We need a portable charging cable for people who own a car with a Type 1 inlet but have no wall charger. At home, on a campsite or in a workshop they have a blue 32 A three-pin industrial socket (IEC 60309-2, 230 V, 6 h). They should be able to plug into that, plug into the car (SAE J1772 / IEC 62196-2) and charge at the full 32 A for hours. Many of those sockets sit behind weaker breakers, so the user must be able to set 8 to 32 A on the unit and read the setting back. It also has to protect against earth leakage. Plan on 30,000 a year.

It must reach 6 m from socket to inlet. I'd like it under 3.5 kg. Whatever houses the electronics should stay within 350 x 130 x 60 mm, cable entries included, so it slips beside the luggage. It lives outdoors, -30 to 40 °C: IP55 for the electronics, IP44 for both ends when plugged in. Current-carrying joints may run at most 50 K above the outside air. People will yank the cables (200 N) and stand on the electronics (100 kg). The car end should go in with no more than 100 N and release with one thumb, under 30 N. Pulling it out in mid-charge mustn't draw an arc. A padlock with a 3 mm shackle should stop others unplugging it. Keep dirt out of the open car end with something that can't get lost. Our service bench must be able to replace worn cables and ends with hand tools.

We're a normal electrical accessories firm: our own assembly, test and toolroom, and regular suppliers for machining, castings, plastics, rubber, pressings, springs, extrusions, plating, labels, circuit boards and cable.

The designer's answer:

**What 32 A for hours means**

The unit passes 230 V x 32 A = 7.4 kW continuously, so heat leads. With 6 mm2 cores the cable loses about 0.0175 / 6 x 32² = 3 W per metre of core. With 4 mm2 it would lose 4.5 W. I take 6 mm2.

The mechanical cases are a 200 N pull at each cable anchor and on the latch, 1,000 N on the lid, and up to 100 N of push at the car end.

**Where the electronics sit**

Putting everything in the plug would save a housing. But two mains relays, two current sensors and a supply fill a 164 x 74 mm board, which cannot go behind a 57 mm plug. So there is a box in the line. I put it 0.6 m from the plug, because the leakage sensor protects only what lies beyond it. The other 4.9 m runs to the car.

The display, keys and controller need a second board, 116 x 60 mm. Set end to end, the boards would stretch the box from 308 to about 424 mm; side by side they need 134 mm of depth. Both break the limits. So the logic board hangs under the lid, above the power board, and a thirteen-way link joins them. The box comes to 308 mm over the gland nuts, 115 deep and 50 high.

With a high socket, the box would hang from the plug. So the base has an eye beside the supply cable for a 12 mm webbing strap with a buckle, which goes round a post or over a hook on the wall. If someone yanks the cable with 200 N, the eye's 3.5 mm bar sees about 16 MPa, which PC takes easily.

**Switching and getting rid of the heat**

Solid-state switches drop roughly 1 V each, or 64 W for both poles. Two 40 A relays keep the whole box near 8 W. Over about 0.09 m² of skin at 8 W/m²K that is 11 K at the skin. The air inside is warmer, so a heating test must show that a closed plastic shell is enough. A metal one would need earthing and more insulation. Base and lid are moulded in PC V0.

Each mains core ends in a ring lug under an M4 screw on a stamped brass terminal. Its four legs give 9.6 mm2, or 3.3 A/mm2. I estimate 44 K of rise at the terminals, 84 °C on a 40 °C day, so the cores have 105 °C insulation.

**Talking to the car, and parting without an arc**

The pilot signal is a 1 kHz square wave, and its duty times 0.6 A is the current on offer: 13.3% for 8 A, 53.3% for 32 A. Two silicone keys set it and a small display shows it. Leakage of 30 mA AC or 6 mA DC opens both relays without the controller.

In the handle, a cam on the latch lever works a sealed microswitch. It takes the proximity circuit from 150 to 480 ohm, which tells the car to stop drawing. The switch trips by about 1.5 mm of hook lift, and the hook's tooth is 4 mm deep, so the signal comes before release.

**A latch that holds harder when pulled**

The standard fixes the hook; the pivot is mine to place. A pin in the middle of the lever's body would lie about 6 mm above the line of pull. Then 200 N would give about 1,200 N·mm of lift, against 13 N x 43 mm = 560 N·mm from the spring, and the latch would hang on friction and the lean of the hook's face. So the pin sits in an eye under the lever, level with the hook's face.

The weakest section is just behind the hook. There 1,080 N·mm on 37 mm³ plus 200 N on 41 mm² makes about 34 MPa, against some 100 MPa for moist PA6-GF30. But the hook's root is a sharp corner, which raises the stress there, so it needs a radius. Pressed, the spring gives 20 N. At the pad's front edge the thumb needs 20 x 43 / 36 = 24 N against the spring alone.

**Contacts in the nose**

The sockets are turned phosphor bronze, slit into four fingers and closed 0.3 mm under the pin's size. A power finger presses with 3 x 110,000 x 0.3 x 0.15 / 13³ = 7 N, so at a friction of 0.25 each power contact needs about 7 N to mate. The nose is PA6-GF30 V0. A screwed retainer backs the contacts, and heat-shrink sleeves close the wires behind it. A tethered EPDM cap covers the open end.

**Cables that come off on the bench but not in the driveway**

Overmoulded ends would seal well, but a worn cable would scrap the plug. In box and plug I use nuts that press a rubber sleeve onto the jacket; the handle has a rubber boot. Separate clamps behind them take the pull. The clamps close a 15.5 mm jacket to 13.8 mm: steel saddles in the box, moulded clamps in handle and plug. The plug's pins have screw terminals. The car contacts are crimped, so a new vehicle cable takes new contacts.

At every anchor the earth core has the most slack, so it lets go last.

**Standing on the lid**

The lid is ribbed, and four hollow columns of the base prop it. Three bear through the logic board and one meets the lid directly. If that one took all 1,000 N, its contact of about 16 mm² would see some 62 MPa, which is the limit of PC, so the ribs must share the load with the other columns and the rim. That share isn't worked out. The lid's pad there must grow from 4.4 mm to the column's 7 mm wide: 26 mm² then sees 39 MPa.

**Making 30,000 a year**

- Housings, nose, plug, lever and clamps are injection moulded, with about 0.6° of draft. Openings in the handle are notches in the rims, so the halves draw without slides.
- Threaded nuts need unscrewing cores.
- Gasket, gland and face seals, screw plugs, keys, boot and cap are compression moulded.
- Pins and sockets are turned; terminals and saddles come from progressive dies. The face panel, the windows and the nose's wire seal are cut on steel-rule dies.
- Relays, sensors, supply module, display, switches, lugs, screws, O-rings, strap and cable are bought.

**Order of assembly**

1. Thread nuts, collets, seals, boot, plug body, contact retainer and shrink sleeves on the cables.
2. Fit cable entries and power board to the base.
3. Crimp the car contacts, load the nose and screw on the retainer. Lay nose, boot, switch and cable in the upper handle half, add the cap's cord and the latch, close, and fit the cap.
4. Press the pins into the plug, screw on their cover, connect and clamp the cable, then close the body.
5. Feed the cables through the entries and their cores through the sensors, fit saddles and lugs, and tighten the glands.
6. Build the lid, plug in its link, close with six screws from below and plug their wells.
7. Test earth, insulation, leakage trip and signalling. Pack with the strap.

**Check against the brief**

- 32 A, 8 to 32 A setting, leakage protection: provided; endurance and trip to be tested.
- Reach 6 m: met: 0.6 + 4.9 m of cable, 0.3 m of box and 0.3 m of plug and handle make about 6.1 m. The cables may be cut at most 90 mm short in all.
- Mass 3.5 kg: missed. I estimate 3.7 kg, 2.4 kg of it cable. With 5.7 m to the car it would be 4.1 kg, so I keep the reach close to the 6 m you need. Cores of 4 mm2 would get there, with half as much heat again in the cable. I keep the copper for now. Would you accept 3.7 kg, plus what the longer plug and thermal switches add? Until you answer, this stays open.
- 350 x 130 x 60 mm: met at 308 x 115 x 50 mm.
- -30 to 40 °C and 50 K rise: to be tested; 44 K is an estimate for the box's terminals. The plug's pins and the car contacts still have to be worked out.
- IP55 and IP44: to be tested. The box gasket is squeezed 0.5 of 2.5 mm, or 20%.
- 200 N pull: to be tested. The latch lever sees 34 MPa without the notch at its hook. The grip of the clamps and the hold of their screws are open and must be worked out first.
- 100 kg on the box: to be tested with the wider pad, above all between columns.
- Plugging in under 100 N: to be tested, since the face seal adds to the contacts.
- Thumb under 30 N: to be tested. The spring alone takes 24 N, and the face seal pushes the hook against its catch, which adds friction. That must stay within the 6 N left, or the latch spring has to be softer.
- No arc: the signal comes in time, but the car does the cutting; to be tested with cars.
- Padlock: the shackle should leave about 0.3 mm of hook lift; to be tested.
- Dirt cover: met. A plain slot in the cap would leave 0.3 to 0.4 mm around the nose's key, enough for fine dust. So the slot has two lips, as the bore has; they stand 0.6 mm high and press on the key by at least 0.2 mm.
- Bench repair: met. A bare vehicle cable would also take new contacts, retainer, shrink sleeves and switch unit, and a hot-air gun. So we supply that cable with its car end fitted, a dearer spare that needs only hand tools. It also replaces a worn car end. The supply cable and plug come apart at nuts and screws, and a hand crimper fits new lugs and ferrules.
- 30,000 a year: the processes suit it; not costed.

Weak spots that must go: the earth core in the plug is bent on about 1.4 core diameters where 2 are usual, which is the price of its slack. The plug has to grow longer, by a length still to be worked out, to give it both. Neither plug nor connector has a temperature sensor, so a worn contact could overheat and start a fire. Each needs a thermal switch that opens the relays: the connector's can break the pilot, the plug's takes two more cores to the box, and terminals for them on the power board. The temperature at which they trip has to come from a heating trial with worn contacts.

The model that follows has neither the longer plug nor the thermal switches yet, nor the hook's radius and the wider pad. It can't be released before they are made.

design.py (build123d, millimetres) builds the pieces and their assembly, and ends with product, the parts list, where each made piece names the folder of its shop programs. Part 1 of 3:

FILE: design.py
"""Portable Mode 2 charging cable, 230 V 32 A: industrial plug, control box and Type 1 vehicle connector."""

from functools import cache
from math import cos, degrees, radians, sin, tan

from build123d import *


SLOPE = 0.01  # draft of moulded faces
WALL = 2.5
CABLE_D, GRIP_D, CLAMP_D = 15.5, 14.6, 13.8  # jacket: free, in a gland and under a clamp
CORE_D, SIGNAL_D = 4.8, 2.3  # cores of 6 and 0.75 mm2
FORK_T, FORK_SLOT = 1.6, 4.5  # slotted ribs that pinch a core or the lid link
PILOT = {2.2: 1.9, 2.9: 2.45, 3.5: 3}  # holes for thread-forming screws

# Vehicle connector: x runs from the mating face to the tail, y toward the latch, z = 0 is the seam
NOSE_D, NOSE_BORE, NOSE_L = 43.8, 35.2, 33.5  # SAE J1772
NOSE_FLOOR, NOSE_BACK, NOSE_FLANGE_D, NOSE_FLANGE = 39, 42, 48, (37.2, 40.2)
SHANK_D, SHANK_END, SHANK_KEY_W = 44, 62, 5  # the part of the nose that the handle grips
NOSE_KEY_W, NOSE_KEY_R = 4.5, 25
DRAIN_AT, DRAIN_D = (17.5, -3), 4
LINE, NEUTRAL, EARTH, PROXIMITY, CONTROL_PILOT = (-7.85, 6.8), (7.85, 6.8), (0, -10.6), (-10.65, -5.6), (10.65, -5.6)  # SAE J1772: to the left and up, seen on the face
CONTACTS = {  # SAE J1772 pin; diameters of its bore, the fingers, body, crimp barrel, its bore, the retainer's collar and the tube; the fingers' tip
    "power": dict(at=[LINE, NEUTRAL], pin=3.6, bore=3.7, fingers=5.7, body=8, barrel=5.2, wire=3.5, collar=8.2, tube=9.9, tip=7),
    "earth": dict(at=[EARTH], pin=2.8, bore=2.9, fingers=4.7, body=7, barrel=5.2, wire=3.8, collar=10.6, tube=9, tip=5.5),
    "signal": dict(at=[PROXIMITY, CONTROL_PILOT], pin=1.5, bore=1.8, fingers=3.3, body=4.8, barrel=2.4, wire=1.3, collar=5.8, tube=6.6, tip=10),
}
TUBE_TIP, SOCKET_SEAT, SOCKET_FLOOR, SOCKET_END, CRIMP_L = 2, 24, 30.5, 55, 8
FINGER_L, FINGER_SLIT, FINGER_GRIP, FINGER_LAND = 13, 0.6, 0.15, 0.4  # the pin spreads each finger by its grip
RETAINER_D, RETAINER_AT, RETAINER_T, SPACER_D, WIRE_SEAL_D, WIRE_SEAL_T = 39, 44.65, 4, 5.6, 38, 3
RETAINER_SCREWS = [(0, -1), (0, 13)]
HANDLE = [  # belly x, y; back x, y; half thickness; drop and half width of the shoulder
    (30, -28, 30, 41.5, 27.5, 1, 13),
    (52, -27.5, 52, 43.5, 27.5, 1, 13),
    (76, -25.5, 78, 45.5, 26.5, 1.5, 12.5),
    (98, -22, 103, 43, 24, 3, 12),
    (119, -18.5, 130, 34.5, 21.5, 5, 13),
    (139, -20.5, 153, 26, 20.5, 6, 14),
    (158, -25.5, 175, 16, 20, 6, 14),
    (176, -33, 195, 5, 20, 6, 14),
    (192, -42, 214, -6.5, 20.5, 6, 14.5),
    (207, -52, 231, -17.5, 21, 6, 15),
]
TAIL = Pos(216, -32.5) * Rot(Z=-35)
CLAMP = Pos(178, -10.5) * Rot(Z=-25)
CLAMP_PITCH, CLAMP_T, CRADLE_PITCH = 25, 3, 4.2
LOOM_FORK, LOOM_SLOT = (104, 0, 9), 10.6  # keeps the cores off the latch and out of the seam
GRIP_SCREWS = [(68, -21), (112, -14), (152, 20), (194, -36.5), (207, -8.5)]
HOOD_SCREWS, HOOD_RIB_D, HOOD_RIB_H = [(45, 42), (83, 44)], 7.4, 13
HOOD_SLOT = (54, 79)
HANDLE_DRAINS = [(48, -33, 52, -23), (75, -31, 79, -22), (197.5, -51, 201.5, -42)]
SCREW_SEAT = 3  # from the seam to the screw heads
TETHER_X, TETHER_D = 89, 4
BOOT_L, BOOT_NECK_D = 22, 28
PIVOT, PIVOT_D, PIVOT_L, LIFT = (70, 27), 3, 30, 4.3
LEVER_W, LEVER_FOOT, LEVER_END = 13, 28.5, 139
HUB_CORE_AT, HUB_CORE_D = (PIVOT[0], 33.3), 3.6
PAD = [(106, 48.5), (122, 46.5), (137, 40.5)]
PADLOCK_AT, PADLOCK_D = (130, 34.6), 3.6  # a 3 mm shackle lies on the handle's rim
SHELF = PIVOT[1] - (LEVER_END - PIVOT[0]) * sin(radians(LIFT)) - (PIVOT[1] - LEVER_FOOT) * cos(radians(LIFT))  # stops the pressed lever
SPRING_X, SPRING_FOOT, SPRING_TOP, SPRING_D, SPRING_WIRE = 113, 20, 43.5, 6, 0.8
CAM_R, CAM_ANGLE, CAM_RISE, CAM_RAMP, CAM_W, CAM_FRONT, CAM_PLAY = 56, 16, 1.05, 30, 4, 120.3, 0.1  # about the pivot, down from the lever
SWITCH_T, SWITCH_PITCH, SWITCH_TABS, SWITCH_FOOT, PLUNGER_X, PLUNGER_TIP = 6.4, 9.5, (-8, 0.8, 8), -2.9, -2.5, 8.9
POT_L, POT_W, POT_H, SWITCH_LEADS = 20, 6.6, 11, [(4, -1.9, 7), (8, 0, 6.4)]  # the resin, and where the proximity and earth leads end in it
CAP_D, CAP_L, CAP_T, CAP_TAB, CAP_EYE = 48.5, 34, 3, 45, 31

# Cable gland, the same on box and plug: z = 0 at the foot of its thread
GLAND_D, GLAND_PITCH, GLAND_L, GLAND_BORE = 25, 1.5, 14, 21
SLEEVE_AT, SLEEVE_L, COLLET_AT, COLLET_L = 4, 7.7, 10.8, 11
NUT_AT, NUT_END = 0.5, 24
NECK = [(GLAND_D / 2, 0), (GLAND_D / 2, GLAND_L), (GLAND_BORE / 2 + 0.1, GLAND_L), (GLAND_BORE / 2, SLEEVE_AT), (8.2, SLEEVE_AT), (8.2, 2), (10.3, 2)]
NUT_INSIDE = [(8.55, NUT_END), (8.55, 22.8), (11.1, 15.5), (GLAND_D / 2, 15.5), (GLAND_D / 2, NUT_AT)]

# Mains plug: z runs from the mating face to the cable, y toward the key
SHROUD_D, SHROUD_BORE, SHROUD_L, PIN_CIRCLE = 57.3, 49.7, 45, 25  # IEC 60309-2, 32 A, 2P+E, 6 h
PIN_D, EARTH_PIN_D, PLUG_KEY_W, PLUG_KEY_H = 6, 8, 6, 5.9  # IEC 60309-2
FLANGE_D, FLANGE_BACK = 69, 48.5
SPIGOT_D, SPIGOT_END, SPIGOT_KEY_W, SPIGOT_KEY_AT = 58, 60, 2, 56
PIN_TIP, PIN_SHOULDER, PIN_END, PIN_HEAD_D, PIN_BORE, PIN_BORE_L, PIN_SCREWS = 0.5, 57, 74, 12, 4.5, 13, (64.5, 70)
COVER_D, COVER_T, COVER_HOLE, CRADLE_AT, BODY_SCREW_R = 50, 3, 7, 113, 21.2
BODY_D, BODY_END, LUG_AT, LUG_R, PLUG_NUT_D = 65, 121, 100, 38, 44

# Control box: x along it, y from the front wall, z up. Outlines give the right half as (x, y, corner radius)
ENTRY_ANGLE, ENTRY_Y, ENTRY_BOSS_D, CONE_L, STEM_L = 18, 46, 32, 9, 12
STEM_FLOOR, CONE_HOLLOW = 5, [(14.7, 0), (14.8, 6), (16.4, 6), (17.9, 0)]
SEAM, TONGUE, DECK, TOP = 20, 38, 45, 50
SKIRT, BASE_WALL, GROOVE = 1.9, 4.1, (2.1, 4.3)  # from the outside
GASKET_W, GASKET_T, GASKET_SQUEEZE, GASKET_PIPS = 1.5, 2.5, 0.5, 40
BAND_W = 98


def end_wall(y):
    return 107 + (y - 11) * tan(radians(ENTRY_ANGLE))


def mirrored(half):
    return [*half, *((-x, y, r) for x, y, r in reversed(half))]


CASE = mirrored([(BAND_W / 2, 3, 0), (BAND_W / 2 + 3, 0, 0), (96, 0, 9), (end_wall(11), 11, 10), (end_wall(94), 94, 10), (112, 108, 20), (55, 115, 200)])
CASE_TOP = mirrored([(BAND_W / 2, 6, 0), (BAND_W / 2 + 3, 3, 0), (86, 3, 9), (96, 13, 10), (121, 90, 10), (107, 104, 20), (55, 112, 200)])
BEZEL = mirrored([(84, 3.5, 7), (104, 45, 100), (118, 88, 10), (106, 102, 8), (70, 103, 0)])
FRAME = mirrored([(40, 12, 200), (79, 14, 4), (100, 69, 5), (82, 105, 4), (50, 109.5, 200)])
PANEL = mirrored([(36, 19, 200), (72, 21, 2), (92.5, 69, 2), (83, 85, 2), (40, 90.5, 200)])
PANEL_T, PANE_T = 0.5, 1
WINDOW_AT, WINDOW = (31.5, 54), (15, 39)
KEYS, KEY_D, KEY_HOLE = [(5, 44), (5, 64)], 12, 12.6
LAMPS, LAMP_D, LED_D = [(-56 + 11 * k, 59) for k in range(4)], 3, 5
PANES = [Pos(*WINDOW_AT), Pos((Vector(LAMPS[0]) + Vector(LAMPS[-1])) / 2) * Rot(Z=90)]  # the face panel laps over both
BEZEL_PEGS = [(s * x, y) for s in (1, -1) for x, y in ((97.5, 45), (100, 90))]
CASE_SCREWS, PILLAR_TOP, CASE_SEAT, WELL_D = [(0, 14.5), (0, 102), (88, 16), (-88, 16), (112, 90), (-112, 90)], 28, 25, 7.2
SADDLE_IN, SADDLE_PITCH, SADDLE_L, SADDLE_W, SADDLE_T, SADDLE_FOOT, SADDLE_ANGLE = 19, 28, 39, 10, 2, 1, 60
BOARD_T = 1.6
POWER_AT, POWER_SIZE = (0, 58, 9), (164, 74)  # the places below are taken from this board's middle
POWER_SCREWS, POWER_POSTS = [(-76, -31), (-76, 31), (76, -31), (76, 4)], [(38, -29), (58, 28)]
COLUMNS, COLUMN_D, COLUMN_HOLE = [(-62, -11), (-28.5, 0), (17, 0), (62, 8)], 7, 8.2
TERMINALS = {"L_IN": (18, -12), "N_IN": (18, 12), "L_OUT": (-30, -12), "N_OUT": (-30, 12), "GND": (52, -30)}
LUGS = [("L_IN", 0, 0), ("N_IN", -20, 0), ("GND", 10, 0), ("L_OUT", 170, 0), ("N_OUT", 187, 0), ("GND", 180, 1)]  # terminal, heading, layer
TERMINAL_L, TERMINAL_W, TERMINAL_H, TERMINAL_T, LEG_W, LEG_L, LEG_PITCH, LEG_HOLE = 14, 14, 10, 1.2, 2, 3.5, 6, 2.6
LUG_T, LUG_L, LUG_AXIS, WASHER_T, CLINCH_HOLE = 1, 22, 2.8, 0.9, 5.4
RELAYS, SUPPLY_AT, LEAK_SENSOR_AT, LOAD_SENSOR_AT = [(-6, -16.5), (-6, 16.5)], (61, 24), (-72.5, 0), (50, -12)
RELAY_PINS, RELAY_HOLE = [(8.9, -4.5), (-8.9, -7)], 2.1  # contact pins of the rear relay; the front one is turned half round
PILOT_TERMINAL, POWER_HEADER = (-76.5, -18.5), (-50, 32)
LOGIC_AT, LOGIC_SIZE = (-10, 58, 37), (116, 60)
LOGIC_SCREWS, LOGIC_HEADER = [(x, y) for x in (-62, 17) for y in (33, 75)], (-45, 80.5)
RIBS_X, RIBS_Y, RIB_T, RIB_H = (-82, -62, -28.5, -6.5, 17, 43, 62, 82), (33, 75), 1.9, 6  # under the lid's top
SHORT_RIBS = [(-100, -6.5, 47), (43, 100, 66)]  # from x, to x, at y
BAY_X, BAY_Y, BAY_H = (-98, -12), (96.2, 111.6), 36  # a walled bay keeps the lid link's slack off the mains side
LINK_SLOT = (-78, 30)  # x and z at which the bay's wall pinches the link
EARTH_FORKS = [(-62, 15, 23), (-30, 15, 23)]  # carry the vehicle's earth core along the front wall
TACT_H, TACT_TRAVEL, KEY_PLAY, KEY_FRAME, KEY_WEB = 5, 0.25, 0.3, 18, 15
KEY_LIP_SQUEEZE, KEY_FOOT_SQUEEZE = 0.25, 0.45  # what a key's frame gives above and below its web

# Wiring: net, colour and amps of each core, and of each way of the lid link from pin 1 on
AMPS = 32
SUPPLY_CORES = [("L", "brown", AMPS), ("N", "blue", AMPS), ("PE", "green-yellow", 0)]
VEHICLE_CORES = [("L_OUT", "brown", AMPS), ("N_OUT", "blue", AMPS), ("PE", "green-yellow", 0), ("PILOT", "white", 0.012)]
LINK = [("+5V", "red", 0.1), ("GND", "black", 0.1), ("PWM", "white", 0.001), ("PILOT_LEVEL", "grey", 0.001), ("RELAY_L", "orange", 0.005), ("TRIP", "violet", 0.001), ("TEST", "yellow", 0.001),
        ("CURRENT", "white", 0.001), ("WELD", "grey", 0.001), ("HEAT", "violet", 0.001), ("RELAY_N", "orange", 0.005), ("L_LEVEL", "yellow", 0.001), ("N_LEVEL", "white", 0.001)]
JACKET_PROUD = 2  # beyond a clamp
SUPPLY_L, VEHICLE_L = 600, 4900  # between the housings

GUN = Pos(-104.5, -296, 30.3) * Rot(Z=150) * Rot(Y=2.3)
PLUG = Pos(123.5, -296, 41.7) * Rot(Z=36.5) * Rot(Y=8.6) * Rot(X=40) * Rot(Y=90)
BOX = Pos(6.5, 274, 0)
CAP = Pos(-99.5, -195, CAP_D / 2) * Rot(Z=-52) * Rot(X=90) * Rot(Z=22)
COIL = [(-189, 280), (-203, 235), (-144, 91), (5, 29), (157, 88), (222, 235), (160, 386), (5, 451), (-155, 389),
        (-223, 235), (-158, 77), (5, 9), (171, 74), (242, 235), (174, 400), (5, 470), (-169, 403),
        (-243, 235), (-172, 64), (5, -10), (185, 60), (262, 235), (188, 413), (5, 490), (-183, 417), (-265, 280), (-305, 120), (-313, -20)]
SUPPLY_RUN = [(221, 248, 24), (270, 167, 24), (306, 86, 18), (319, -12, 10), (305, -98, 9), (284, -151, 12)]
TETHER_RUN = [(-168, -212, 20), (-174, -196, 14), (-177, -185, 12), (-166, -186, 12), (-156, -179, 13), (-152, -187, 13)]

NOSE = GUN * Rot(Y=90)
SWITCH_SEAT = Pos(*PIVOT) * Rot(Z=-CAM_ANGLE) * Pos(CAM_R + CAM_PLAY + PLUNGER_TIP, PLUNGER_X) * Rot(Z=90)  # the plunger points at the pivot
SWITCH = GUN * SWITCH_SEAT * Rot(Y=180) * Pos(0, 0, -SWITCH_T / 2)
POT = Pos(0, SWITCH_FOOT, SWITCH_T / 2) * Rot(X=90)
PINS = [Rot(Z=90 + 120 * k) * Pos(PIN_CIRCLE / 2, 0) for k in (2, 1, 0)]  # line, neutral, earth
BODY_SCREWS = [Rot(Z=30 + 120 * k) * Pos(BODY_SCREW_R, 0) for k in range(3)]
CLAMPS = [GUN * CLAMP * Rot(X=180), PLUG * Pos(0, -4 * SLOPE, CRADLE_AT) * Rot(X=90 - degrees(SLOPE)) * Rot(Z=90)]
PORTS = [Pos(s * end_wall(ENTRY_Y), ENTRY_Y) * Rot(Z=90 - s * (90 + ENTRY_ANGLE)) for s in (1, -1)]  # supply, vehicle; x points outward
ENTRIES = [port * Pos(0, 0, SEAM) * Rot(Y=90.6) * Pos(0, 0, 0.5) for port in PORTS]
SADDLES = [port * Pos(-SADDLE_IN, 0) * Rot(Z=90) for port in PORTS]
GLANDS = [*(BOX * entry * Pos(0, 0, CONE_L) for entry in ENTRIES), PLUG * Pos(0, 0, BODY_END)]
POWER = BOX * Pos(*POWER_AT) * Pos(0, 0, BOARD_T)
LOGIC = BOX * Pos(0, 0, LOGIC_AT[2] + BOARD_T)
LUG_PLACES = [POWER * Pos(*TERMINALS[net], TERMINAL_H + layer * LUG_T) * Rot(Z=heading) for net, heading, layer in LUGS]
WASHERS = [POWER * Pos(*at, TERMINAL_H + LUG_T * sum(lug[0] == net for lug in LUGS)) for net, at in TERMINALS.items()]
ON_FLOOR = (Align.CENTER, Align.CENTER, Align.MIN)


def turned(*profile):
    """A profile of (radius, z) revolved about z."""
    with BuildPart() as solid:
        with BuildSketch(Plane.XZ):
            Polygon(*profile, align=None)
        revolve(axis=Axis.Z)
    return solid.part


def post(d, start, end, slope=SLOPE):
    """A boss or core pin along z, d across at start, which widens toward end by slope."""
    return turned((0, start), (d / 2, start), (d / 2 + abs(end - start) * slope, end), (0, end))


def tube(d, bore, start, end):
    return turned((bore / 2, start), (d / 2, start), (d / 2, end), (bore / 2, end))


def oblong(x0, y0, x1, y1, r=0):
    return [(x0, y0, r), (x1, y0, r), (x1, y1, r), (x0, y1, r)]


def outline(corners, inset=0):
    """The face inside counter-clockwise corners (x, y, radius), with its edges moved in by inset."""
    points, radii = [], []
    for before, (x, y, r), after in zip(corners[-1:] + corners, corners, corners[1:] + corners):
        a, b = Vector(x - before[0], y - before[1]).normalized(), Vector(after[0] - x, after[1] - y).normalized()
        points.append(Vector(x, y) + Vector(0, 0, 1).cross(a + b) * (inset / (1 + a.dot(b))))
        radii.append(r and r - (inset if a.cross(b).Z > 0 else -inset))
    with BuildSketch() as face:
        Polygon(*points, align=None)
        for point, r in zip(points, radii):
            if r:
                fillet(face.vertices().sort_by_distance(point)[0], r)
    return face.sketch


def tiers(corners, *levels):
    """A drafted or bevelled block through levels of (z, inset), or (z, inset, other corners)."""
    with BuildPart() as block:
        for z, inset, *other in levels:
            with BuildSketch(Plane.XY.offset(z)):
                add(outline(other[0] if other else corners, inset))
        loft(ruled=True)
    return block.part


def drafted(corners, start, end, slope=SLOPE):
    """A rib or pocket with that outline at start, which widens toward end by slope."""
    return tiers(corners, (start, 0), (end, -abs(end - start) * slope))


def wire_slot(width, depth):
    """A wire that runs along x is pressed down into it, past a lead-in."""
    r, mouth = width / 2, width / 2 + depth * SLOPE
    with BuildPart() as slot:
        with BuildSketch(Plane.YZ):
            Circle(r)
            Polygon((r, 0), (mouth, depth - 1.5), (mouth + 0.8, depth), (-mouth - 0.8, depth), (-mouth, depth - 1.5), (-r, 0), align=None)
        extrude(amount=2 * FORK_T, both=True)
    return slot.part


def fork(width, left, right, top, foot):
    """A rib across a wire, with its slot."""
    with BuildPart() as rib:
        add(drafted(oblong(-FORK_T / 2, left, FORK_T / 2, right), top, foot))
        add(wire_slot(width, top), mode=Mode.SUBTRACT)
    return rib.part


# ---- Vehicle connector


@cache
def handle_body(wall):
    """Half of the handle's form, wall under its skin, from 2 below the seam."""
    with BuildPart() as body:
        for x0, y0, x1, y1, half, drop, shoulder in HANDLE:
            across = Vector(x1 - x0, y1 - y0)
            back, high = across.length - wall, half - wall
            edge = (across.length - drop - 0.85 * wall, shoulder - 0.6 * wall)
            with BuildSketch(Plane((x0, y0), across, across.cross(Vector(0, 0, 1)))):
                with BuildLine():
                    Bezier((wall, -2), (wall, 0.55 * high), (half - 0.55 * high, high), (half, high))
                    Bezier((half, high), (half + 0.55 * (edge[0] - half), high), edge)
                    Bezier(edge, (back, 0.6 * edge[1]), (back, -2))
                    Line((back, -2), (wall, -2))
                make_face()
        loft()
        tail = [(*tuple((TAIL * Pos(0, y)).position)[:2], 0) for y in (-50, 120)]
        add(tiers([(NOSE_L, 70, 0), (NOSE_L, -70, 0), *tail], (-3, 1.35 * wall), (30, 1.35 * wall + 33 * SLOPE)), mode=Mode.INTERSECT)
    return body.part


def lever_way(x0, y0, x1, y1):
    return drafted(oblong(x0, y0, x1, y1), LEVER_W / 2 + 0.5, -3)


@cache
def handle_openings():
    """Notches in the rim for nose, key, hook, sight slot, thumb pad, boot, tether and three drains."""
    return [
        Rot(Y=90) * post(NOSE_D + 0.5, 30, 38, 0),
        drafted(oblong(30, -NOSE_KEY_R - 0.8, 38, -15), NOSE_KEY_W / 2 + 0.5, -3),
        lever_way(30, LEVER_FOOT, 38, 39),
        drafted(oblong(HOOD_SLOT[0], 39.5, HOOD_SLOT[1], 50), 1.5, -3),
        lever_way(99.5, 25, LEVER_END + 1, 50),
        TAIL * Rot(Y=90) * post(BOOT_NECK_D, -5, 3, 0),
        Pos(TETHER_X, 0) * Rot(X=90) * post(TETHER_D - 0.6, 17, 30, 0),
        *(drafted(oblong(*slot), 1.2, -3) for slot in HANDLE_DRAINS),
    ]


@cache
def handle_shell():
    """What both halves share: skin, hood ribs, screw bosses, two ribs and a keyway for the nose, latch shelf, pivot boss and switch posts."""
    top = SHELF - LEVER_W / 2 * SLOPE
    under, seat, left, right, rear = top - 1.6, SPRING_FOOT - SPRING_D / 2 * SLOPE, SPRING_X - 3.5, SPRING_X + 3.5, LEVER_END + 1.6
    shelf = [(SHANK_END - 2, under), (left - 1.6, under), (left - 1.6, seat - 1.6), (right + 1.6, seat - 1.6), (right + 1.6, under), (rear + 1.6, under), (rear + 1.6, 36),
             (rear, 36), (rear, top), (right, top), (right, seat), (left, seat), (left, top), (SHANK_END - 2, top)]
    start, end, key = NOSE_FLANGE[1] - 0.2, SHANK_END + 0.5, SHANK_KEY_W / 2 + 0.05
    keyway = [(start, -key, 0), (end, (end - start) * SLOPE - key, 0), (end, key - (end - start) * SLOPE, 0), (start, key, 0)]
    with BuildPart() as ribs:
        add(drafted([(x, y, 0) for x, y in shelf], -1, 30))
        with Locations((NOSE_FLANGE[1] + 0.3, 0), (SHANK_END - 3.3, 0)):
            add(drafted(oblong(0, -32, 2.8, 27), -1, 30))
        add(drafted(oblong(NOSE_BACK, -key - 2, SHANK_END - 2, key + 2), SHANK_D / 2 - 2, 30))
        add(Rot(Y=90) * post(SHANK_D + 0.1, start, end, -SLOPE), mode=Mode.SUBTRACT)
        add(drafted(keyway, NOSE_FLANGE_D / 2 + 0.1, 19), mode=Mode.SUBTRACT)
        add(drafted(oblong(CAM_FRONT - 1.3, 18, PIVOT[0] + CAM_R + 2, 25), CAM_W / 2 + 0.6, -3), mode=Mode.SUBTRACT)
        with Locations(GRIP_SCREWS):
            add(post(8.6, -1, 30))
        with Locations(HOOD_SCREWS):
            add(post(HOOD_RIB_D - 0.2, -1, 30))
        with Locations(PIVOT):
            add(drafted([(-3.5, -4.5, 0), (3.5, -4.5, 0), (3.5, 3.5, 3), (-3.5, 3.5, 3)], LEVER_W / 2 + 0.2, 30))
        with Locations(SWITCH_SEAT), GridLocations(SWITCH_PITCH, 0, 2, 1):
            add(post(3.8, SWITCH_T / 2 + 0.1, 30))
    with BuildPart() as room:
        add(handle_body(WALL))
        add(ribs.part, mode=Mode.SUBTRACT)
    with BuildPart() as shell:
        add(handle_body(0))
        with Locations(HOOD_SCREWS):
            add(turned((0, -1), (HOOD_RIB_D / 2, -1), (HOOD_RIB_D / 2 - 0.15, HOOD_RIB_H - 1), (HOOD_RIB_D / 2 - 1.5, HOOD_RIB_H), (0, HOOD_RIB_H)))
        add(room.part, mode=Mode.SUBTRACT)
        with Locations(PIVOT):
            add(post(PIVOT_D, PIVOT_L / 2 + 0.3, 0), mode=Mode.SUBTRACT)
            add(post(2.2, PIVOT_L / 2 + 4, 0), mode=Mode.SUBTRACT)
            add(post(PIVOT_D, LEVER_W / 2 + 1, LEVER_W / 2, 0.6), mode=Mode.SUBTRACT)
        split(bisect_by=Plane.XY)
    return shell.part


def make_handle_upper():
    with BuildPart() as half:
        add(handle_shell())
        with BuildPart():  # the cable clamp's cradle and the fork for the cores
            with Locations(CLAMP):
                with GridLocations(CRADLE_PITCH, 0, 2, 1):
                    add(drafted(oblong(-0.8, -25, 0.8, 25), 0, 30))
                with GridLocations(0, CLAMP_PITCH, 1, 2):
                    add(post(6.4, 0, 30))
                add(Rot(Y=90) * post(CLAMP_D, -4, 4, 0), mode=Mode.SUBTRACT)
            add(Pos(*LOOM_FORK) * Rot(X=180) * fork(LOOM_SLOT, -9, 9, LOOM_FORK[2], -20))
            add(handle_body(1.8), mode=Mode.INTERSECT)
        with Locations(CLAMP), GridLocations(0, CLAMP_PITCH, 1, 2):
            add(post(PILOT[2.9], 0, 10.8, -SLOPE), mode=Mode.SUBTRACT)
        with Locations(GRIP_SCREWS):
            add(post(5.2, 0, -1, -SLOPE))  # spigots locate the other half
            add(post(PILOT[2.9], -1, 7.5, -SLOPE), mode=Mode.SUBTRACT)
        with Locations(HOOD_SCREWS):
            add(post(PILOT[2.2], 0, 10, -SLOPE), mode=Mode.SUBTRACT)
        with Locations(SWITCH_SEAT), GridLocations(SWITCH_PITCH, 0, 2, 1):
            add(post(2.2, SWITCH_T / 2 + 0.1, -2.5, -SLOPE))
        with Locations((SPRING_X, SPRING_FOOT)):  # the spring's seat reaches across the seam and ends in a ramp
            add(tiers(oblong(-3, -1.6, 3, 0), (1, 0.04), (-3, 0.08), (-5, 0.1, oblong(-3, -1.6, 3, -0.7))))
        add(handle_openings(), mode=Mode.SUBTRACT)
    return half.part


def make_handle_lower():
    with BuildPart() as half:
        add(handle_shell())
        for places, d in ((GRIP_SCREWS, 2.9), (HOOD_SCREWS, 2.2)):
            with Locations(places):
                add(post(d + 0.3, 0, SCREW_SEAT, 0), mode=Mode.SUBTRACT)
                add(post(2 * d + 0.1, SCREW_SEAT, 30), mode=Mode.SUBTRACT)
        with Locations(GRIP_SCREWS):
            add(post(5.4, 1.2, 0), mode=Mode.SUBTRACT)
        with Locations((SPRING_X, SPRING_FOOT)):
            add(drafted(oblong(-3.15, -2.5, 3.15, 1), 5.3, -1), mode=Mode.SUBTRACT)
        add(handle_openings(), mode=Mode.SUBTRACT)
        mirror(about=Plane.XY, mode=Mode.REPLACE)
    return half.part


def make_nose():
    r, bore, lean, flange, (front, back) = NOSE_D / 2, NOSE_BORE / 2, NOSE_L / 2 * SLOPE, NOSE_FLANGE_D / 2, NOSE_FLANGE
    shank, well, taper = SHANK_D / 2, RETAINER_D / 2 + 0.1, (SHANK_END - back) * SLOPE
    with BuildPart() as nose:
        add(turned((bore + lean + 0.5, 0), (r - lean - 0.8, 0), (r - lean, 0.8), (r - lean + front * SLOPE, front), (flange, front), (flange, back), (shank, back), (shank - taper, SHANK_END),
                   (well + taper, SHANK_END), (well, NOSE_BACK), (0, NOSE_BACK), (0, NOSE_FLOOR), (bore + lean - NOSE_FLOOR * SLOPE, NOSE_FLOOR), (bore + lean, 0.5)))
        add(drafted(oblong(-NOSE_KEY_W / 2, -NOSE_KEY_R, NOSE_KEY_W / 2, -20, 0.8), 0, front))
        with PolarLocations(0, 2):  # keys against twist
            add(drafted(oblong(shank - 1, -SHANK_KEY_W / 2, flange - 0.2, SHANK_KEY_W / 2), back, SHANK_END, -SLOPE))
        with Locations(RETAINER_SCREWS):
            add(post(6, NOSE_L + 0.3, NOSE_FLOOR))
            add(post(SPACER_D, NOSE_BACK, RETAINER_AT, -SLOPE))
            add(post(PILOT[2.9], RETAINER_AT, NOSE_L + 1.4, -SLOPE), mode=Mode.SUBTRACT)
        for c in CONTACTS.values():
            with Locations(c["at"]):
                add(post(c["tube"], TUBE_TIP, NOSE_FLOOR))
                add(post(c["pin"] + 0.6, TUBE_TIP, TUBE_TIP + 1.2, 0), mode=Mode.SUBTRACT)
                add(post(c["fingers"] + 0.3, TUBE_TIP + 1.2, SOCKET_SEAT), mode=Mode.SUBTRACT)
                add(post(c["body"] + 0.1, SOCKET_SEAT, NOSE_BACK), mode=Mode.SUBTRACT)
        add(drain_pin(), mode=Mode.SUBTRACT)
    return nose.part


def drain_pin():
    return Pos(0, DRAIN_AT[1], DRAIN_AT[0]) * Rot(Y=-90) * post(DRAIN_D, 16.5, 70)


def make_face_seal():
    """Lies on the nose's floor; the inlet's insulator presses its lip back by 1 mm."""
    r = NOSE_BORE / 2
    return turned((r - 1.7, NOSE_FLOOR), (r - 1.7, NOSE_L - 1), (r - 1.2, NOSE_L - 1), (r - 0.8, NOSE_L + 2), (r, NOSE_FLOOR - 2.5), (r, NOSE_FLOOR))


def make_socket(kind, closed=True):
    """A sleeve with a coned mouth, slit into four fingers, which are then closed to under the pin's size."""
    c = CONTACTS[kind]
    tip, root = c["tip"], c["tip"] + FINGER_L
    bore, fingers, body, barrel, wire = (c[size] / 2 for size in ("bore", "fingers", "body", "barrel", "wire"))
    lean, cone = closed * (bore - c["pin"] / 2 + FINGER_GRIP), fingers - FINGER_LAND - bore
    slit, gap = FINGER_SLIT / 2, FINGER_SLIT / 2 - lean * sin(radians(45))
    with BuildPart() as socket:
        add(turned((0, SOCKET_FLOOR + 0.6 * bore), (bore, SOCKET_FLOOR), (bore, root), (bore - lean, tip + cone), (bore + cone - lean, tip), (fingers - lean, tip), (fingers, root),
                   (fingers, SOCKET_SEAT), (body, SOCKET_SEAT), (body, RETAINER_AT), (barrel, RETAINER_AT),
                   (barrel, SOCKET_END), (wire, SOCKET_END), (wire, SOCKET_END - CRIMP_L), (0, SOCKET_END - CRIMP_L - 0.6 * wire)))
        for plane in (Plane.XZ, Plane.YZ):
            with BuildSketch(plane):
                Polygon((gap, tip), (slit, root), (-slit, root), (-gap, tip), align=None)
            extrude(amount=body, both=True, mode=Mode.SUBTRACT)
    return socket.part


def make_wire_seal():
    with BuildPart() as seal:
        with BuildSketch():
            Circle(WIRE_SEAL_D / 2)
            for c in CONTACTS.values():
                with Locations(c["at"]):
                    Circle(c["body"] / 2 - 0.2, mode=Mode.SUBTRACT)
            with Locations(RETAINER_SCREWS):
                Circle(SPACER_D / 2, mode=Mode.SUBTRACT)
        extrude(amount=WIRE_SEAL_T)
    return seal.part


def make_retainer():
    with BuildPart() as retainer:
        add(post(RETAINER_D, 0, RETAINER_T, -SLOPE))
        for c in CONTACTS.values():
            with Locations(c["at"]):
                add(post(c["collar"], 8, RETAINER_T))
                add(post(c["barrel"] + 0.3, 0, 8), mode=Mode.SUBTRACT)
        with Locations(EARTH), Locations((3, 0)):  # the switch's earth lead passes beside the core
            add(post(SIGNAL_D + 0.3, 0, 8), mode=Mode.SUBTRACT)
        with Locations(RETAINER_SCREWS):
            Hole(1.6)
    return retainer.part


def padlock_pocket():
    """Thins one side of the thumb pad's end to a web."""
    return Rot(X=90) * drafted([(125, 31, 1), (143, 31, 0), (143, 35.5, 0), (125, 42.5, 1)], 1.5, 40)


def lever_hollows():
    pockets = (9, 13, 2.8, 32.8), (15, 29, 3.7, 37), (31, 65.5, 3.7, 33.2), (74.5, 102.4, 3.7, 35.2), (104.5, 119.5, 3.7, SPRING_TOP)
    return [*(drafted(oblong(x0, -y, x1, y, 1), LEVER_FOOT - 5, roof, -SLOPE) for x0, x1, y, roof in pockets),
            *(drafted(oblong(3.6, y - 0.8, 6, y + 0.8, 0.5), LEVER_FOOT - 5, 33, -SLOPE) for y in (-2, 2))]


def switch_cam():
    """Its ramp works the microswitch in the first third of the stroke; its arc about the pivot then holds the plunger short of its stop."""
    def polar(r, angle):
        return PIVOT[0] + r * cos(radians(angle)), PIVOT[1] - r * sin(radians(angle))

    foot, high = CAM_ANGLE - 0.3, CAM_R + CAM_RISE
    crest = foot - degrees(CAM_RISE / tan(radians(CAM_RAMP)) / CAM_R)
    root, tip = polar(high, 0), polar(CAM_R - 0.1, CAM_ANGLE + 2)
    with BuildPart() as cam:
        with BuildSketch(Plane.XZ):
            with BuildLine():
                Polyline(root, (root[0], LEVER_FOOT), (CAM_FRONT, LEVER_FOOT), (CAM_FRONT + 0.5, tip[1]), tip, polar(CAM_R, foot), polar(high, crest))
                ThreePointArc(polar(high, crest), polar(high, crest / 2), root)
            make_face()
        extrude(amount=CAM_W, both=True)
        add(drafted(oblong(PIVOT[0], -CAM_W / 2, LEVER_END, CAM_W / 2), LEVER_FOOT, 0, -SLOPE), mode=Mode.INTERSECT)
    return cam.part


def make_lever():
    """The pivot lies in line with the hook's undercut face, so that a pull does not lift it."""
    w = LEVER_W / 2
    with BuildPart() as lever:
        with BuildSketch(Plane.XZ) as side:
            Polygon((2, LEVER_FOOT), (6.5, 24.5), (8, 24.5), (7.5, LEVER_FOOT),
                    (LEVER_END, LEVER_FOOT), (LEVER_END - 0.2, 38.5), *PAD[::-1], (102, 46), (100.5, 38), (66, 38), (52, 36), (32, 36), (30.5, 40), (15, 40), (9, 35), (2.2, 35), align=None)
            fillet(side.vertices().filter_by(lambda v: v.Y > 34), 1.5)
            add(outline([(PIVOT[0] + x, PIVOT[1] + y, r) for x, y, r in ((-3.3, -3.3, 3), (3.3, -3.3, 3), (3.8, 2, 0), (-3.8, 2, 0))]))  # the pivot's eye
            for a, b in zip(PAD, PAD[1:]):
                with Locations([Vector(a) + (Vector(b) - Vector(a)) * t - Vector(0, 0.6) for t in (1 / 6, 1 / 2, 5 / 6)]):
                    Circle(1.3)
        extrude(amount=LEVER_W, both=True)
        plan = [(0, -5, 0), (9, -5, 0), (15, -w, 0), (145, -w, 0), (145, w, 0), (15, w, 0), (9, 5, 0), (0, 5, 0)]
        add(tiers(plan, (LEVER_FOOT - 10, 10 * SLOPE), (LEVER_FOOT, 0), (LEVER_FOOT + 25, 25 * SLOPE)), mode=Mode.INTERSECT)
        add(lever_hollows(), mode=Mode.SUBTRACT)
        add(switch_cam())
        with Locations((SPRING_X, 0)):
            add(post(3.6, SPRING_TOP - 4, SPRING_TOP, 0.05))
        add([padlock_pocket(), padlock_pocket().mirror(Plane.XZ)], mode=Mode.SUBTRACT)
        with BuildSketch(Plane.XZ):
            with Locations(PIVOT):
                Circle(PIVOT_D / 2 + 0.1)
            with Locations(HUB_CORE_AT):
                Circle(HUB_CORE_D / 2)
            with Locations(PADLOCK_AT):
                Circle(PADLOCK_D / 2)
        extrude(amount=LEVER_W, both=True, mode=Mode.SUBTRACT)
    return lever.part


def pot_outline():
    return oblong(-POT_L / 2, -POT_W / 2, POT_L / 2, POT_W / 2, 0.3)


def make_potting_shell():
    """Pushed over the microswitch's foot and filled with resin."""
    with BuildPart() as shell:
        add(tiers(pot_outline(), (-0.8, -1.4), (POT_H + 0.5, -1.25)))
        add(drafted(pot_outline(), -0.8, POT_H + 0.5), mode=Mode.SUBTRACT)
    return shell.part


def make_potting():
    """Seals and carries the switch's tabs, both resistors and the ends of the two leads."""
    with BuildPart() as resin:
        add(drafted(pot_outline(), -0.8, POT_H))
        split(bisect_by=Plane.XY)
        for part in (make_switch_tabs(), make_release_resistor(), make_proximity_resistor()):
            add(POT.inverse() * part, mode=Mode.SUBTRACT)
        with Locations(SWITCH_LEADS):
            add(post(SIGNAL_D, 0, POT_H, 0), mode=Mode.SUBTRACT)
    return resin.part


def make_spring():
    return tube(SPRING_D, SPRING_D - 2 * SPRING_WIRE, 0, SPRING_TOP - SPRING_FOOT)


def make_clamp():
    with BuildPart() as clamp:
        with BuildSketch(Plane.YZ):
            Circle(CLAMP_D / 2 + 2.6)
            Rectangle(40, 2 * CLAMP_T)
            Circle(CLAMP_D / 2, mode=Mode.SUBTRACT)
        extrude(amount=5, both=True)
        add(drafted(oblong(-4, -16.5, 4, 16.5, 3), 0, 12, -SLOPE), mode=Mode.INTERSECT)
        with GridLocations(0, CLAMP_PITCH, 1, 2):
            Hole(1.6)
    return clamp.part


def make_boot():
    neck, bore = BOOT_NECK_D / 2, CABLE_D / 2 - 0.25
    with BuildPart() as boot:
        add(turned((11, -6.5), (16.5, -6.5), (16.5, -3.5), (neck, -3.5), (neck, 0), (19, 0), (16.5, BOOT_L), (bore, BOOT_L), (bore, BOOT_L - 6)))
        fillet(boot.edges().filter_by(GeomType.CIRCLE).group_by(Axis.Z)[-1].sort_by(SortBy.RADIUS)[-1], 2)
        with BuildSketch(*(Plane.XY.offset(3 + 5.5 * k) for k in range(3))):
            Circle(20)
            Circle(neck, mode=Mode.SUBTRACT)
            Rectangle(42, 4, mode=Mode.SUBTRACT)
        extrude(amount=2.5, mode=Mode.SUBTRACT)
    return boot.part


def make_cap():
    r, bore = CAP_D / 2, NOSE_D / 2 + 0.2
    beads = [point for z in (CAP_L - 4, CAP_L - 9) for point in ((bore, z + 1), (bore - 0.4, z), (bore, z - 1))]
    with BuildPart() as cap:
        Cylinder(r, CAP_L, align=ON_FLOOR)
        with BuildSketch():
            add(outline([(18, -15, 0), (CAP_TAB, -7, 7), (CAP_TAB, 7, 7), (18, 15, 0)]))
        extrude(amount=CAP_T)
        add(drafted(oblong(-NOSE_KEY_R - 2.6, -4.6, -18, 4.6, 2), 0, CAP_L, 0))  # over the nose's key
        with BuildSketch(Plane.XY.offset(CAP_L)), Locations((-CAP_EYE, 0)):
            SlotCenterPoint((4, 0), (0, 0), 9)
            Circle(TETHER_D / 2, mode=Mode.SUBTRACT)
        extrude(amount=-CAP_T)
        add(turned((0, CAP_T), (0, CAP_L), (bore, CAP_L), *beads, (bore, CAP_T)), mode=Mode.SUBTRACT)
        lips = [(z + up, 0.6 * (up == 0)) for z in (CAP_L - 9, CAP_L - 4) for up in (-1, 0, 1)]  # the beads go on around the key
        add(tiers(oblong(-NOSE_KEY_R - 0.6, -2.8, -18, 2.8, 1.4), (CAP_T, 0), *lips, (CAP_L, 0)), mode=Mode.SUBTRACT)
    return cap.part


# ---- Cable glands


def make_sleeve():
    return tube(GLAND_BORE, CABLE_D, 0, SLEEVE_L)


def collet_bore():
    return turned((0, 0), (8.1, 0), (8, COLLET_L - 3), (GRIP_D / 2, COLLET_L - 1), (GRIP_D / 2, COLLET_L), (0, COLLET_L))


def make_collet():
    with BuildPart() as collet:
        add(turned((0, 0), (10.4, 0), (10.3, COLLET_L - 4), (8.9, COLLET_L), (0, COLLET_L)))
        add(collet_bore(), mode=Mode.SUBTRACT)
        with PolarLocations(9, 6):
            add(drafted(oblong(-3, -0.7, 3, 0.7), 3, COLLET_L), mode=Mode.SUBTRACT)
    return collet.part


def make_entry():
    with BuildPart() as entry:
        add(turned((0, STEM_FLOOR), (10, STEM_FLOOR), (10.2, -STEM_L), (GLAND_D / 2, -STEM_L), (GLAND_D / 2, 0), *CONE_HOLLOW, (19.7, 0), (19.6, 1), (16.8, CONE_L), *((r, z + CONE_L) for r, z in NECK[:4]), (0, CONE_L + SLEEVE_AT)))
        hexagon = [(9.35 * cos(radians(60 * k)), 9.35 * sin(radians(60 * k)), 0) for k in range(6)]  # takes a 16 mm key
        add(drafted(hexagon, STEM_FLOOR, CONE_L + SLEEVE_AT), mode=Mode.SUBTRACT)
        add(drafted(oblong(16.5, -2.5, 21, 2.5), 0, 4.5, 0), mode=Mode.SUBTRACT)  # a hook spanner holds it here once the cable is in
    return entry.part


def make_entry_nut():
    with BuildPart() as nut:
        add(turned((16, NUT_AT), (13.2, NUT_END - 1), (12.2, NUT_END), *NUT_INSIDE))
        with PolarLocations(0, 18):
            add(tiers(oblong(14, -1.6, 17.6, 1.6), (NUT_AT, 0), (NUT_END - 1.5, 0, oblong(12.6, -1.2, 14.6, 1.2))))
    return nut.part


# ---- Mains plug


def make_carrier():
    r, bore, lean, flange, spigot = SHROUD_D / 2, SHROUD_BORE / 2, SHROUD_L / 2 * SLOPE, FLANGE_D / 2, SPIGOT_D / 2
    with BuildPart() as carrier:
        add(turned((bore + lean + 0.8, 0), (r - lean - 1, 0), (r - lean, 1), (r + lean, SHROUD_L), (flange, SHROUD_L), (flange - 0.1, FLANGE_BACK + 3),
                   (BODY_D / 2 + 0.3, FLANGE_BACK + 3), (BODY_D / 2 + 0.2, FLANGE_BACK), (spigot, FLANGE_BACK), (spigot - 0.15, SPIGOT_END), (spigot - WALL, SPIGOT_END),
                   (spigot - WALL - 0.2, SHROUD_L + 3), (0, SHROUD_L + 3), (0, SHROUD_L), (bore - lean, SHROUD_L), (bore + lean, 0.8)))
        add(Rot(X=-90) * drafted(oblong(-PLUG_KEY_W / 2, -16, PLUG_KEY_W / 2, -3, 1), r + PLUG_KEY_H, r - 1.5))
        add(Rot(X=-90) * drafted(oblong(-0.7, -13, 0.7, -6, 0.6), r, r + PLUG_KEY_H), mode=Mode.SUBTRACT)  # the key is cored
        add(drafted(oblong(-3.5, flange - 1.2, 3.5, flange + 5, 2), SHROUD_L, SHROUD_L + 4, -SLOPE))
        add(drafted(oblong(-SPIGOT_KEY_W / 2 - 0.1, -flange, SPIGOT_KEY_W / 2 + 0.1, -BODY_SCREW_R), SPIGOT_KEY_AT - 0.5, SPIGOT_END), mode=Mode.SUBTRACT)  # keys the body
        for place, d in zip(PINS, (PIN_D, PIN_D, EARTH_PIN_D)):
            with Locations(place):
                add(post(d + 7, PIN_SHOULDER, SHROUD_L + 1))
                add(post(d + 0.94, SHROUD_L, SHROUD_L + 7, 0), mode=Mode.SUBTRACT)
                add(post(d + 1, SHROUD_L + 7, PIN_SHOULDER), mode=Mode.SUBTRACT)
        with PolarLocations(0, 3, 30):  # barriers between the terminals
            add(drafted(oblong(0, -0.8, BODY_SCREW_R, 0.8), PIN_END, SHROUD_L + 1))
        with Locations(BODY_SCREWS):  # the body's screws lie in wells, which the socket covers
            add(post(8.6, PIN_END, SHROUD_L + 1))
            add(drafted(oblong(0, -3, 6, 3), SPIGOT_END - 1, SHROUD_L + 1))
            add(post(5.9, PIN_END - COVER_T, SHROUD_L), mode=Mode.SUBTRACT)
            add(post(3.2, PIN_END - COVER_T, PIN_END, 0), mode=Mode.SUBTRACT)
        add(post(6.4, PIN_END, SHROUD_L + 1))
        add(post(PILOT[2.9], PIN_END, PIN_END - 11, -SLOPE), mode=Mode.SUBTRACT)
        add(post(3.6, SPIGOT_END, SHROUD_L), mode=Mode.SUBTRACT)
    return carrier.part


def make_pin_cover():
    """Backs the pins' heads against the push into the socket, and carries the cradle of the cable clamp."""
    middle = CRADLE_AT - PIN_END
    top, reach = middle + 4, CLAMP_PITCH / 2 + 3.3
    with BuildPart() as cover:
        add(post(CLAMP_D + 5, top, COVER_T))
        add(drafted(oblong(-reach, 0, reach, reach), top, COVER_T), mode=Mode.INTERSECT)
        add(drafted(oblong(-reach, 0, reach, WALL), top, COVER_T))
        add(post(CLAMP_D, top, COVER_T, -SLOPE), mode=Mode.SUBTRACT)
        add(Rot(X=90) * drafted(oblong(-2.2, COVER_T - 1, 2.2, middle - 5), -4, -reach, 0.4), mode=Mode.SUBTRACT)  # the earth core's way, flared so that it has no keen edge
        with Locations([Pos(s * CLAMP_PITCH / 2, 0, middle) * Rot(X=-90) for s in (1, -1)]):
            add(post(6, 6.5, 1))
            add(post(PILOT[2.9], -1, 6.5, 0), mode=Mode.SUBTRACT)
        add(post(COVER_D, 0, COVER_T, -SLOPE))
        with BuildSketch():
            with Locations(PINS):
                Circle(COVER_HOLE / 2)
            with Locations(Pos(), *BODY_SCREWS):
                Circle(1.6)
        extrude(amount=COVER_T, mode=Mode.SUBTRACT)
    return cover.part


def make_pin(d):
    head, bore, floor = PIN_HEAD_D / 2, PIN_BORE / 2, PIN_END - PIN_BORE_L
    with BuildPart() as pin:
        add(turned((0, PIN_TIP), (d / 2, PIN_TIP), (d / 2, SHROUD_L), (d / 2 + 0.5, SHROUD_L + 1), (d / 2 + 0.5, PIN_SHOULDER), (head, PIN_SHOULDER),
                   (head, PIN_END), (bore, PIN_END), (bore, floor), (0, floor - 0.6 * bore)))
        fillet(pin.edges().filter_by(GeomType.CIRCLE).sort_by(Axis.Z)[0], 2)
        with BuildSketch(Plane.YZ), Locations([(0, z) for z in PIN_SCREWS]):
            Circle(2)
        extrude(amount=head, mode=Mode.SUBTRACT)
    return pin.part


def plug_room():
    """The plug body's inside, out to the middle of its wall."""
    return turned((0, FLANGE_BACK + 2), (30.3, FLANGE_BACK + 2), (30.2, SPIGOT_END + 1), (27.2, 84), (22.2, 106), (20.3, BODY_END - 1), (0, BODY_END - 1))


def make_plug_body():
    r, spigot = BODY_D / 2, SPIGOT_D / 2
    with BuildPart() as body:
        with BuildSketch(Plane.XZ):
            with BuildLine():
                skin = [(r, SPIGOT_END + 1), (28.5, 84), (23.5, 106), (21.5, BODY_END)]
                room = [(spigot, SPIGOT_END + 1), (25.8, 84), (20.9, 106), (19, BODY_END - WALL)]
                Spline(skin)
                Polyline(skin[-1], *((x, z + BODY_END) for x, z in NECK), (10.4, BODY_END - WALL), room[-1])
                Spline(room)
                Polyline(room[0], (spigot + 0.15, FLANGE_BACK + 1.15), (spigot + 2, FLANGE_BACK + 1.15), (spigot + 2, FLANGE_BACK), (r, FLANGE_BACK), skin[0])
            make_face()
        revolve(axis=Axis.Z)
        with BuildPart():  # screw bosses, and the key that sets the lug opposite the shroud's
            with Locations(BODY_SCREWS):
                add(post(5.8, PIN_END + COVER_T, BODY_END))
                add(drafted(oblong(0, -0.8, 10, 0.8), PIN_END + COVER_T, BODY_END))
            add(drafted(oblong(-SPIGOT_KEY_W / 2, -r, SPIGOT_KEY_W / 2, 2 - spigot), SPIGOT_KEY_AT, PIN_END + 5))
            add(plug_room(), mode=Mode.INTERSECT)
        with Locations(BODY_SCREWS):
            add(post(PILOT[2.9], PIN_END + COVER_T, PIN_END + 28, -SLOPE), mode=Mode.SUBTRACT)
        lug = oblong(-LUG_AT - 2, -LUG_R, -LUG_AT + 2, -23, 1)  # the socket's lid catches behind it
        add(Rot(Y=90) * tiers(lug, (-3.5, 0.1), (0, 0), (3.5, 0.1)))
        add(Rot(Y=90) * tiers([(1 - LUG_AT, -35, 0), (9.5 - LUG_AT, -25.8, 0), (1 - LUG_AT, -23.8, 0)], (-1, 0.05), (0, 0), (1, 0.05)))
    return body.part


def make_plug_nut():
    r = PLUG_NUT_D / 2
    with BuildPart() as nut:
        add(turned((r, NUT_AT), (r - 0.2, 5), (r - 1, 6), (r - 2, NUT_END - 2), (r - 3.2, NUT_END), *NUT_INSIDE))
        add(turned((14.8, 3.5), (r - 4.6, 3.5), (r - 4.2, NUT_END), (12, NUT_END), (14.6, 17)), mode=Mode.SUBTRACT)  # cored from behind
        with PolarLocations(0, 12):
            add(tiers(oblong(13.5, -1.1, r - 0.5, 1.1), (2, 0), (NUT_END - 2.5, 0, oblong(12.5, -0.8, r - 1.7, 0.8))))
    return nut.part


# ---- Control box


def entry_bore():
    """The hole for an entry's stem: a conical O-ring seat, wide enough to draw along x."""
    return post(GLAND_D, -BASE_WALL - 0.9, 0, tan(radians(ENTRY_ANGLE + 5)))


def column_top(x):
    """Where the lid bears on a column: the logic board lies between them as far as it reaches."""
    return LOGIC_AT[2] + BOARD_T * (abs(x - LOGIC_AT[0]) > LOGIC_SIZE[0] / 2) - 0.1

def make_base():
    with BuildPart() as base:
        add(tiers(CASE, (0, 5), (1.5, 2), (5, 0.15), (SEAM, 0)))
        add(tiers(CASE, (SEAM, SKIRT + 0.2), (TONGUE, SKIRT + 0.4)))  # the tongue inside the lid
        with Locations(ENTRIES):
            add(post(ENTRY_BOSS_D, -3.5, 0, 0))
        add(tiers(CASE, (WALL, 5.5), (3.7, BASE_WALL + 0.17), (TONGUE, BASE_WALL - 0.19)), mode=Mode.SUBTRACT)
        with Locations(ENTRIES):
            add(entry_bore(), mode=Mode.SUBTRACT)
        add(drafted(oblong(-BAND_W / 2, -2, BAND_W / 2, 4.6), 5.8, 0), mode=Mode.SUBTRACT)  # the band's catch
        with Locations(PORTS[0]):  # the eye for the hanging strap, beside the supply cable
            add(drafted([(-1, 25, 0), (8.5, 25, 3), (8.5, 42, 3), (-1, 42, 0)], SEAM - 10, SEAM))
            add(drafted(oblong(1, 27, 5, 40, 1), SEAM - 11, SEAM + 1), mode=Mode.SUBTRACT)
        with Locations(CASE_SCREWS):
            add(post(11, PILLAR_TOP, 1))
            add(post(WELL_D, CASE_SEAT, 0), mode=Mode.SUBTRACT)
            add(post(3.9, CASE_SEAT, PILLAR_TOP, 0), mode=Mode.SUBTRACT)
        with Locations(SADDLES):
            with GridLocations(0, CRADLE_PITCH, 1, 2):
                add(drafted(oblong(-SADDLE_PITCH / 2, -0.8, SADDLE_PITCH / 2, 0.8), SEAM - 1, 1))
            add(Pos(0, 0, SEAM) * Rot(X=90) * post(CLAMP_D, -4, 4, 0), mode=Mode.SUBTRACT)
            with GridLocations(SADDLE_PITCH, 0, 2, 1):
                add(post(6.4, SEAM + SADDLE_FOOT, 1))
                add(post(PILOT[2.9], SEAM + SADDLE_FOOT, 5, -SLOPE), mode=Mode.SUBTRACT)
        with Locations(PORTS):  # keeps the locknut from turning
            add(drafted(oblong(-9, -10, -7, 10), SEAM - 16.1, 1))
        (left, right), (front, rear) = BAY_X, BAY_Y
        add(drafted([(left, front, 0), (right, front, 0), (right, rear, 0), (right - 1.3, rear, 0), (right - 1.3, front + 1.3, 0), (left, front + 1.3, 0)], BAY_H, 2))
        add(Pos(LINK_SLOT[0], front, LINK_SLOT[1]) * Rot(Z=90) * wire_slot(FORK_SLOT, BAY_H - LINK_SLOT[1]), mode=Mode.SUBTRACT)
        for (x, y, z), wall in zip(EARTH_FORKS, (CASE[1][1], CASE[0][1])):
            add(Pos(x, y, z) * fork(FORK_SLOT, wall + BASE_WALL - 1 - y, 5, 7, 2 - z))
        with Locations(POWER_AT[:2]):
            for x, y in COLUMNS:
                with Locations((x, y)):
                    add(post(COLUMN_D, column_top(x), 1))
                    add(drafted(oblong(-6, -0.8, 6, 0.8), POWER_AT[2], 1))
                    add(post(COLUMN_D - 3, column_top(x), WALL, -SLOPE), mode=Mode.SUBTRACT)
            with Locations(POWER_POSTS):
                add(post(3, POWER_AT[2], 1))
            with Locations(POWER_SCREWS):
                add(post(6.4, POWER_AT[2], 1))
                add(post(PILOT[2.9], POWER_AT[2], 2, -SLOPE), mode=Mode.SUBTRACT)
    return base.part


def entry_notches():
    return [entry * post(ENTRY_BOSS_D + 0.5, -3.5, 3, 0) for entry in ENTRIES]
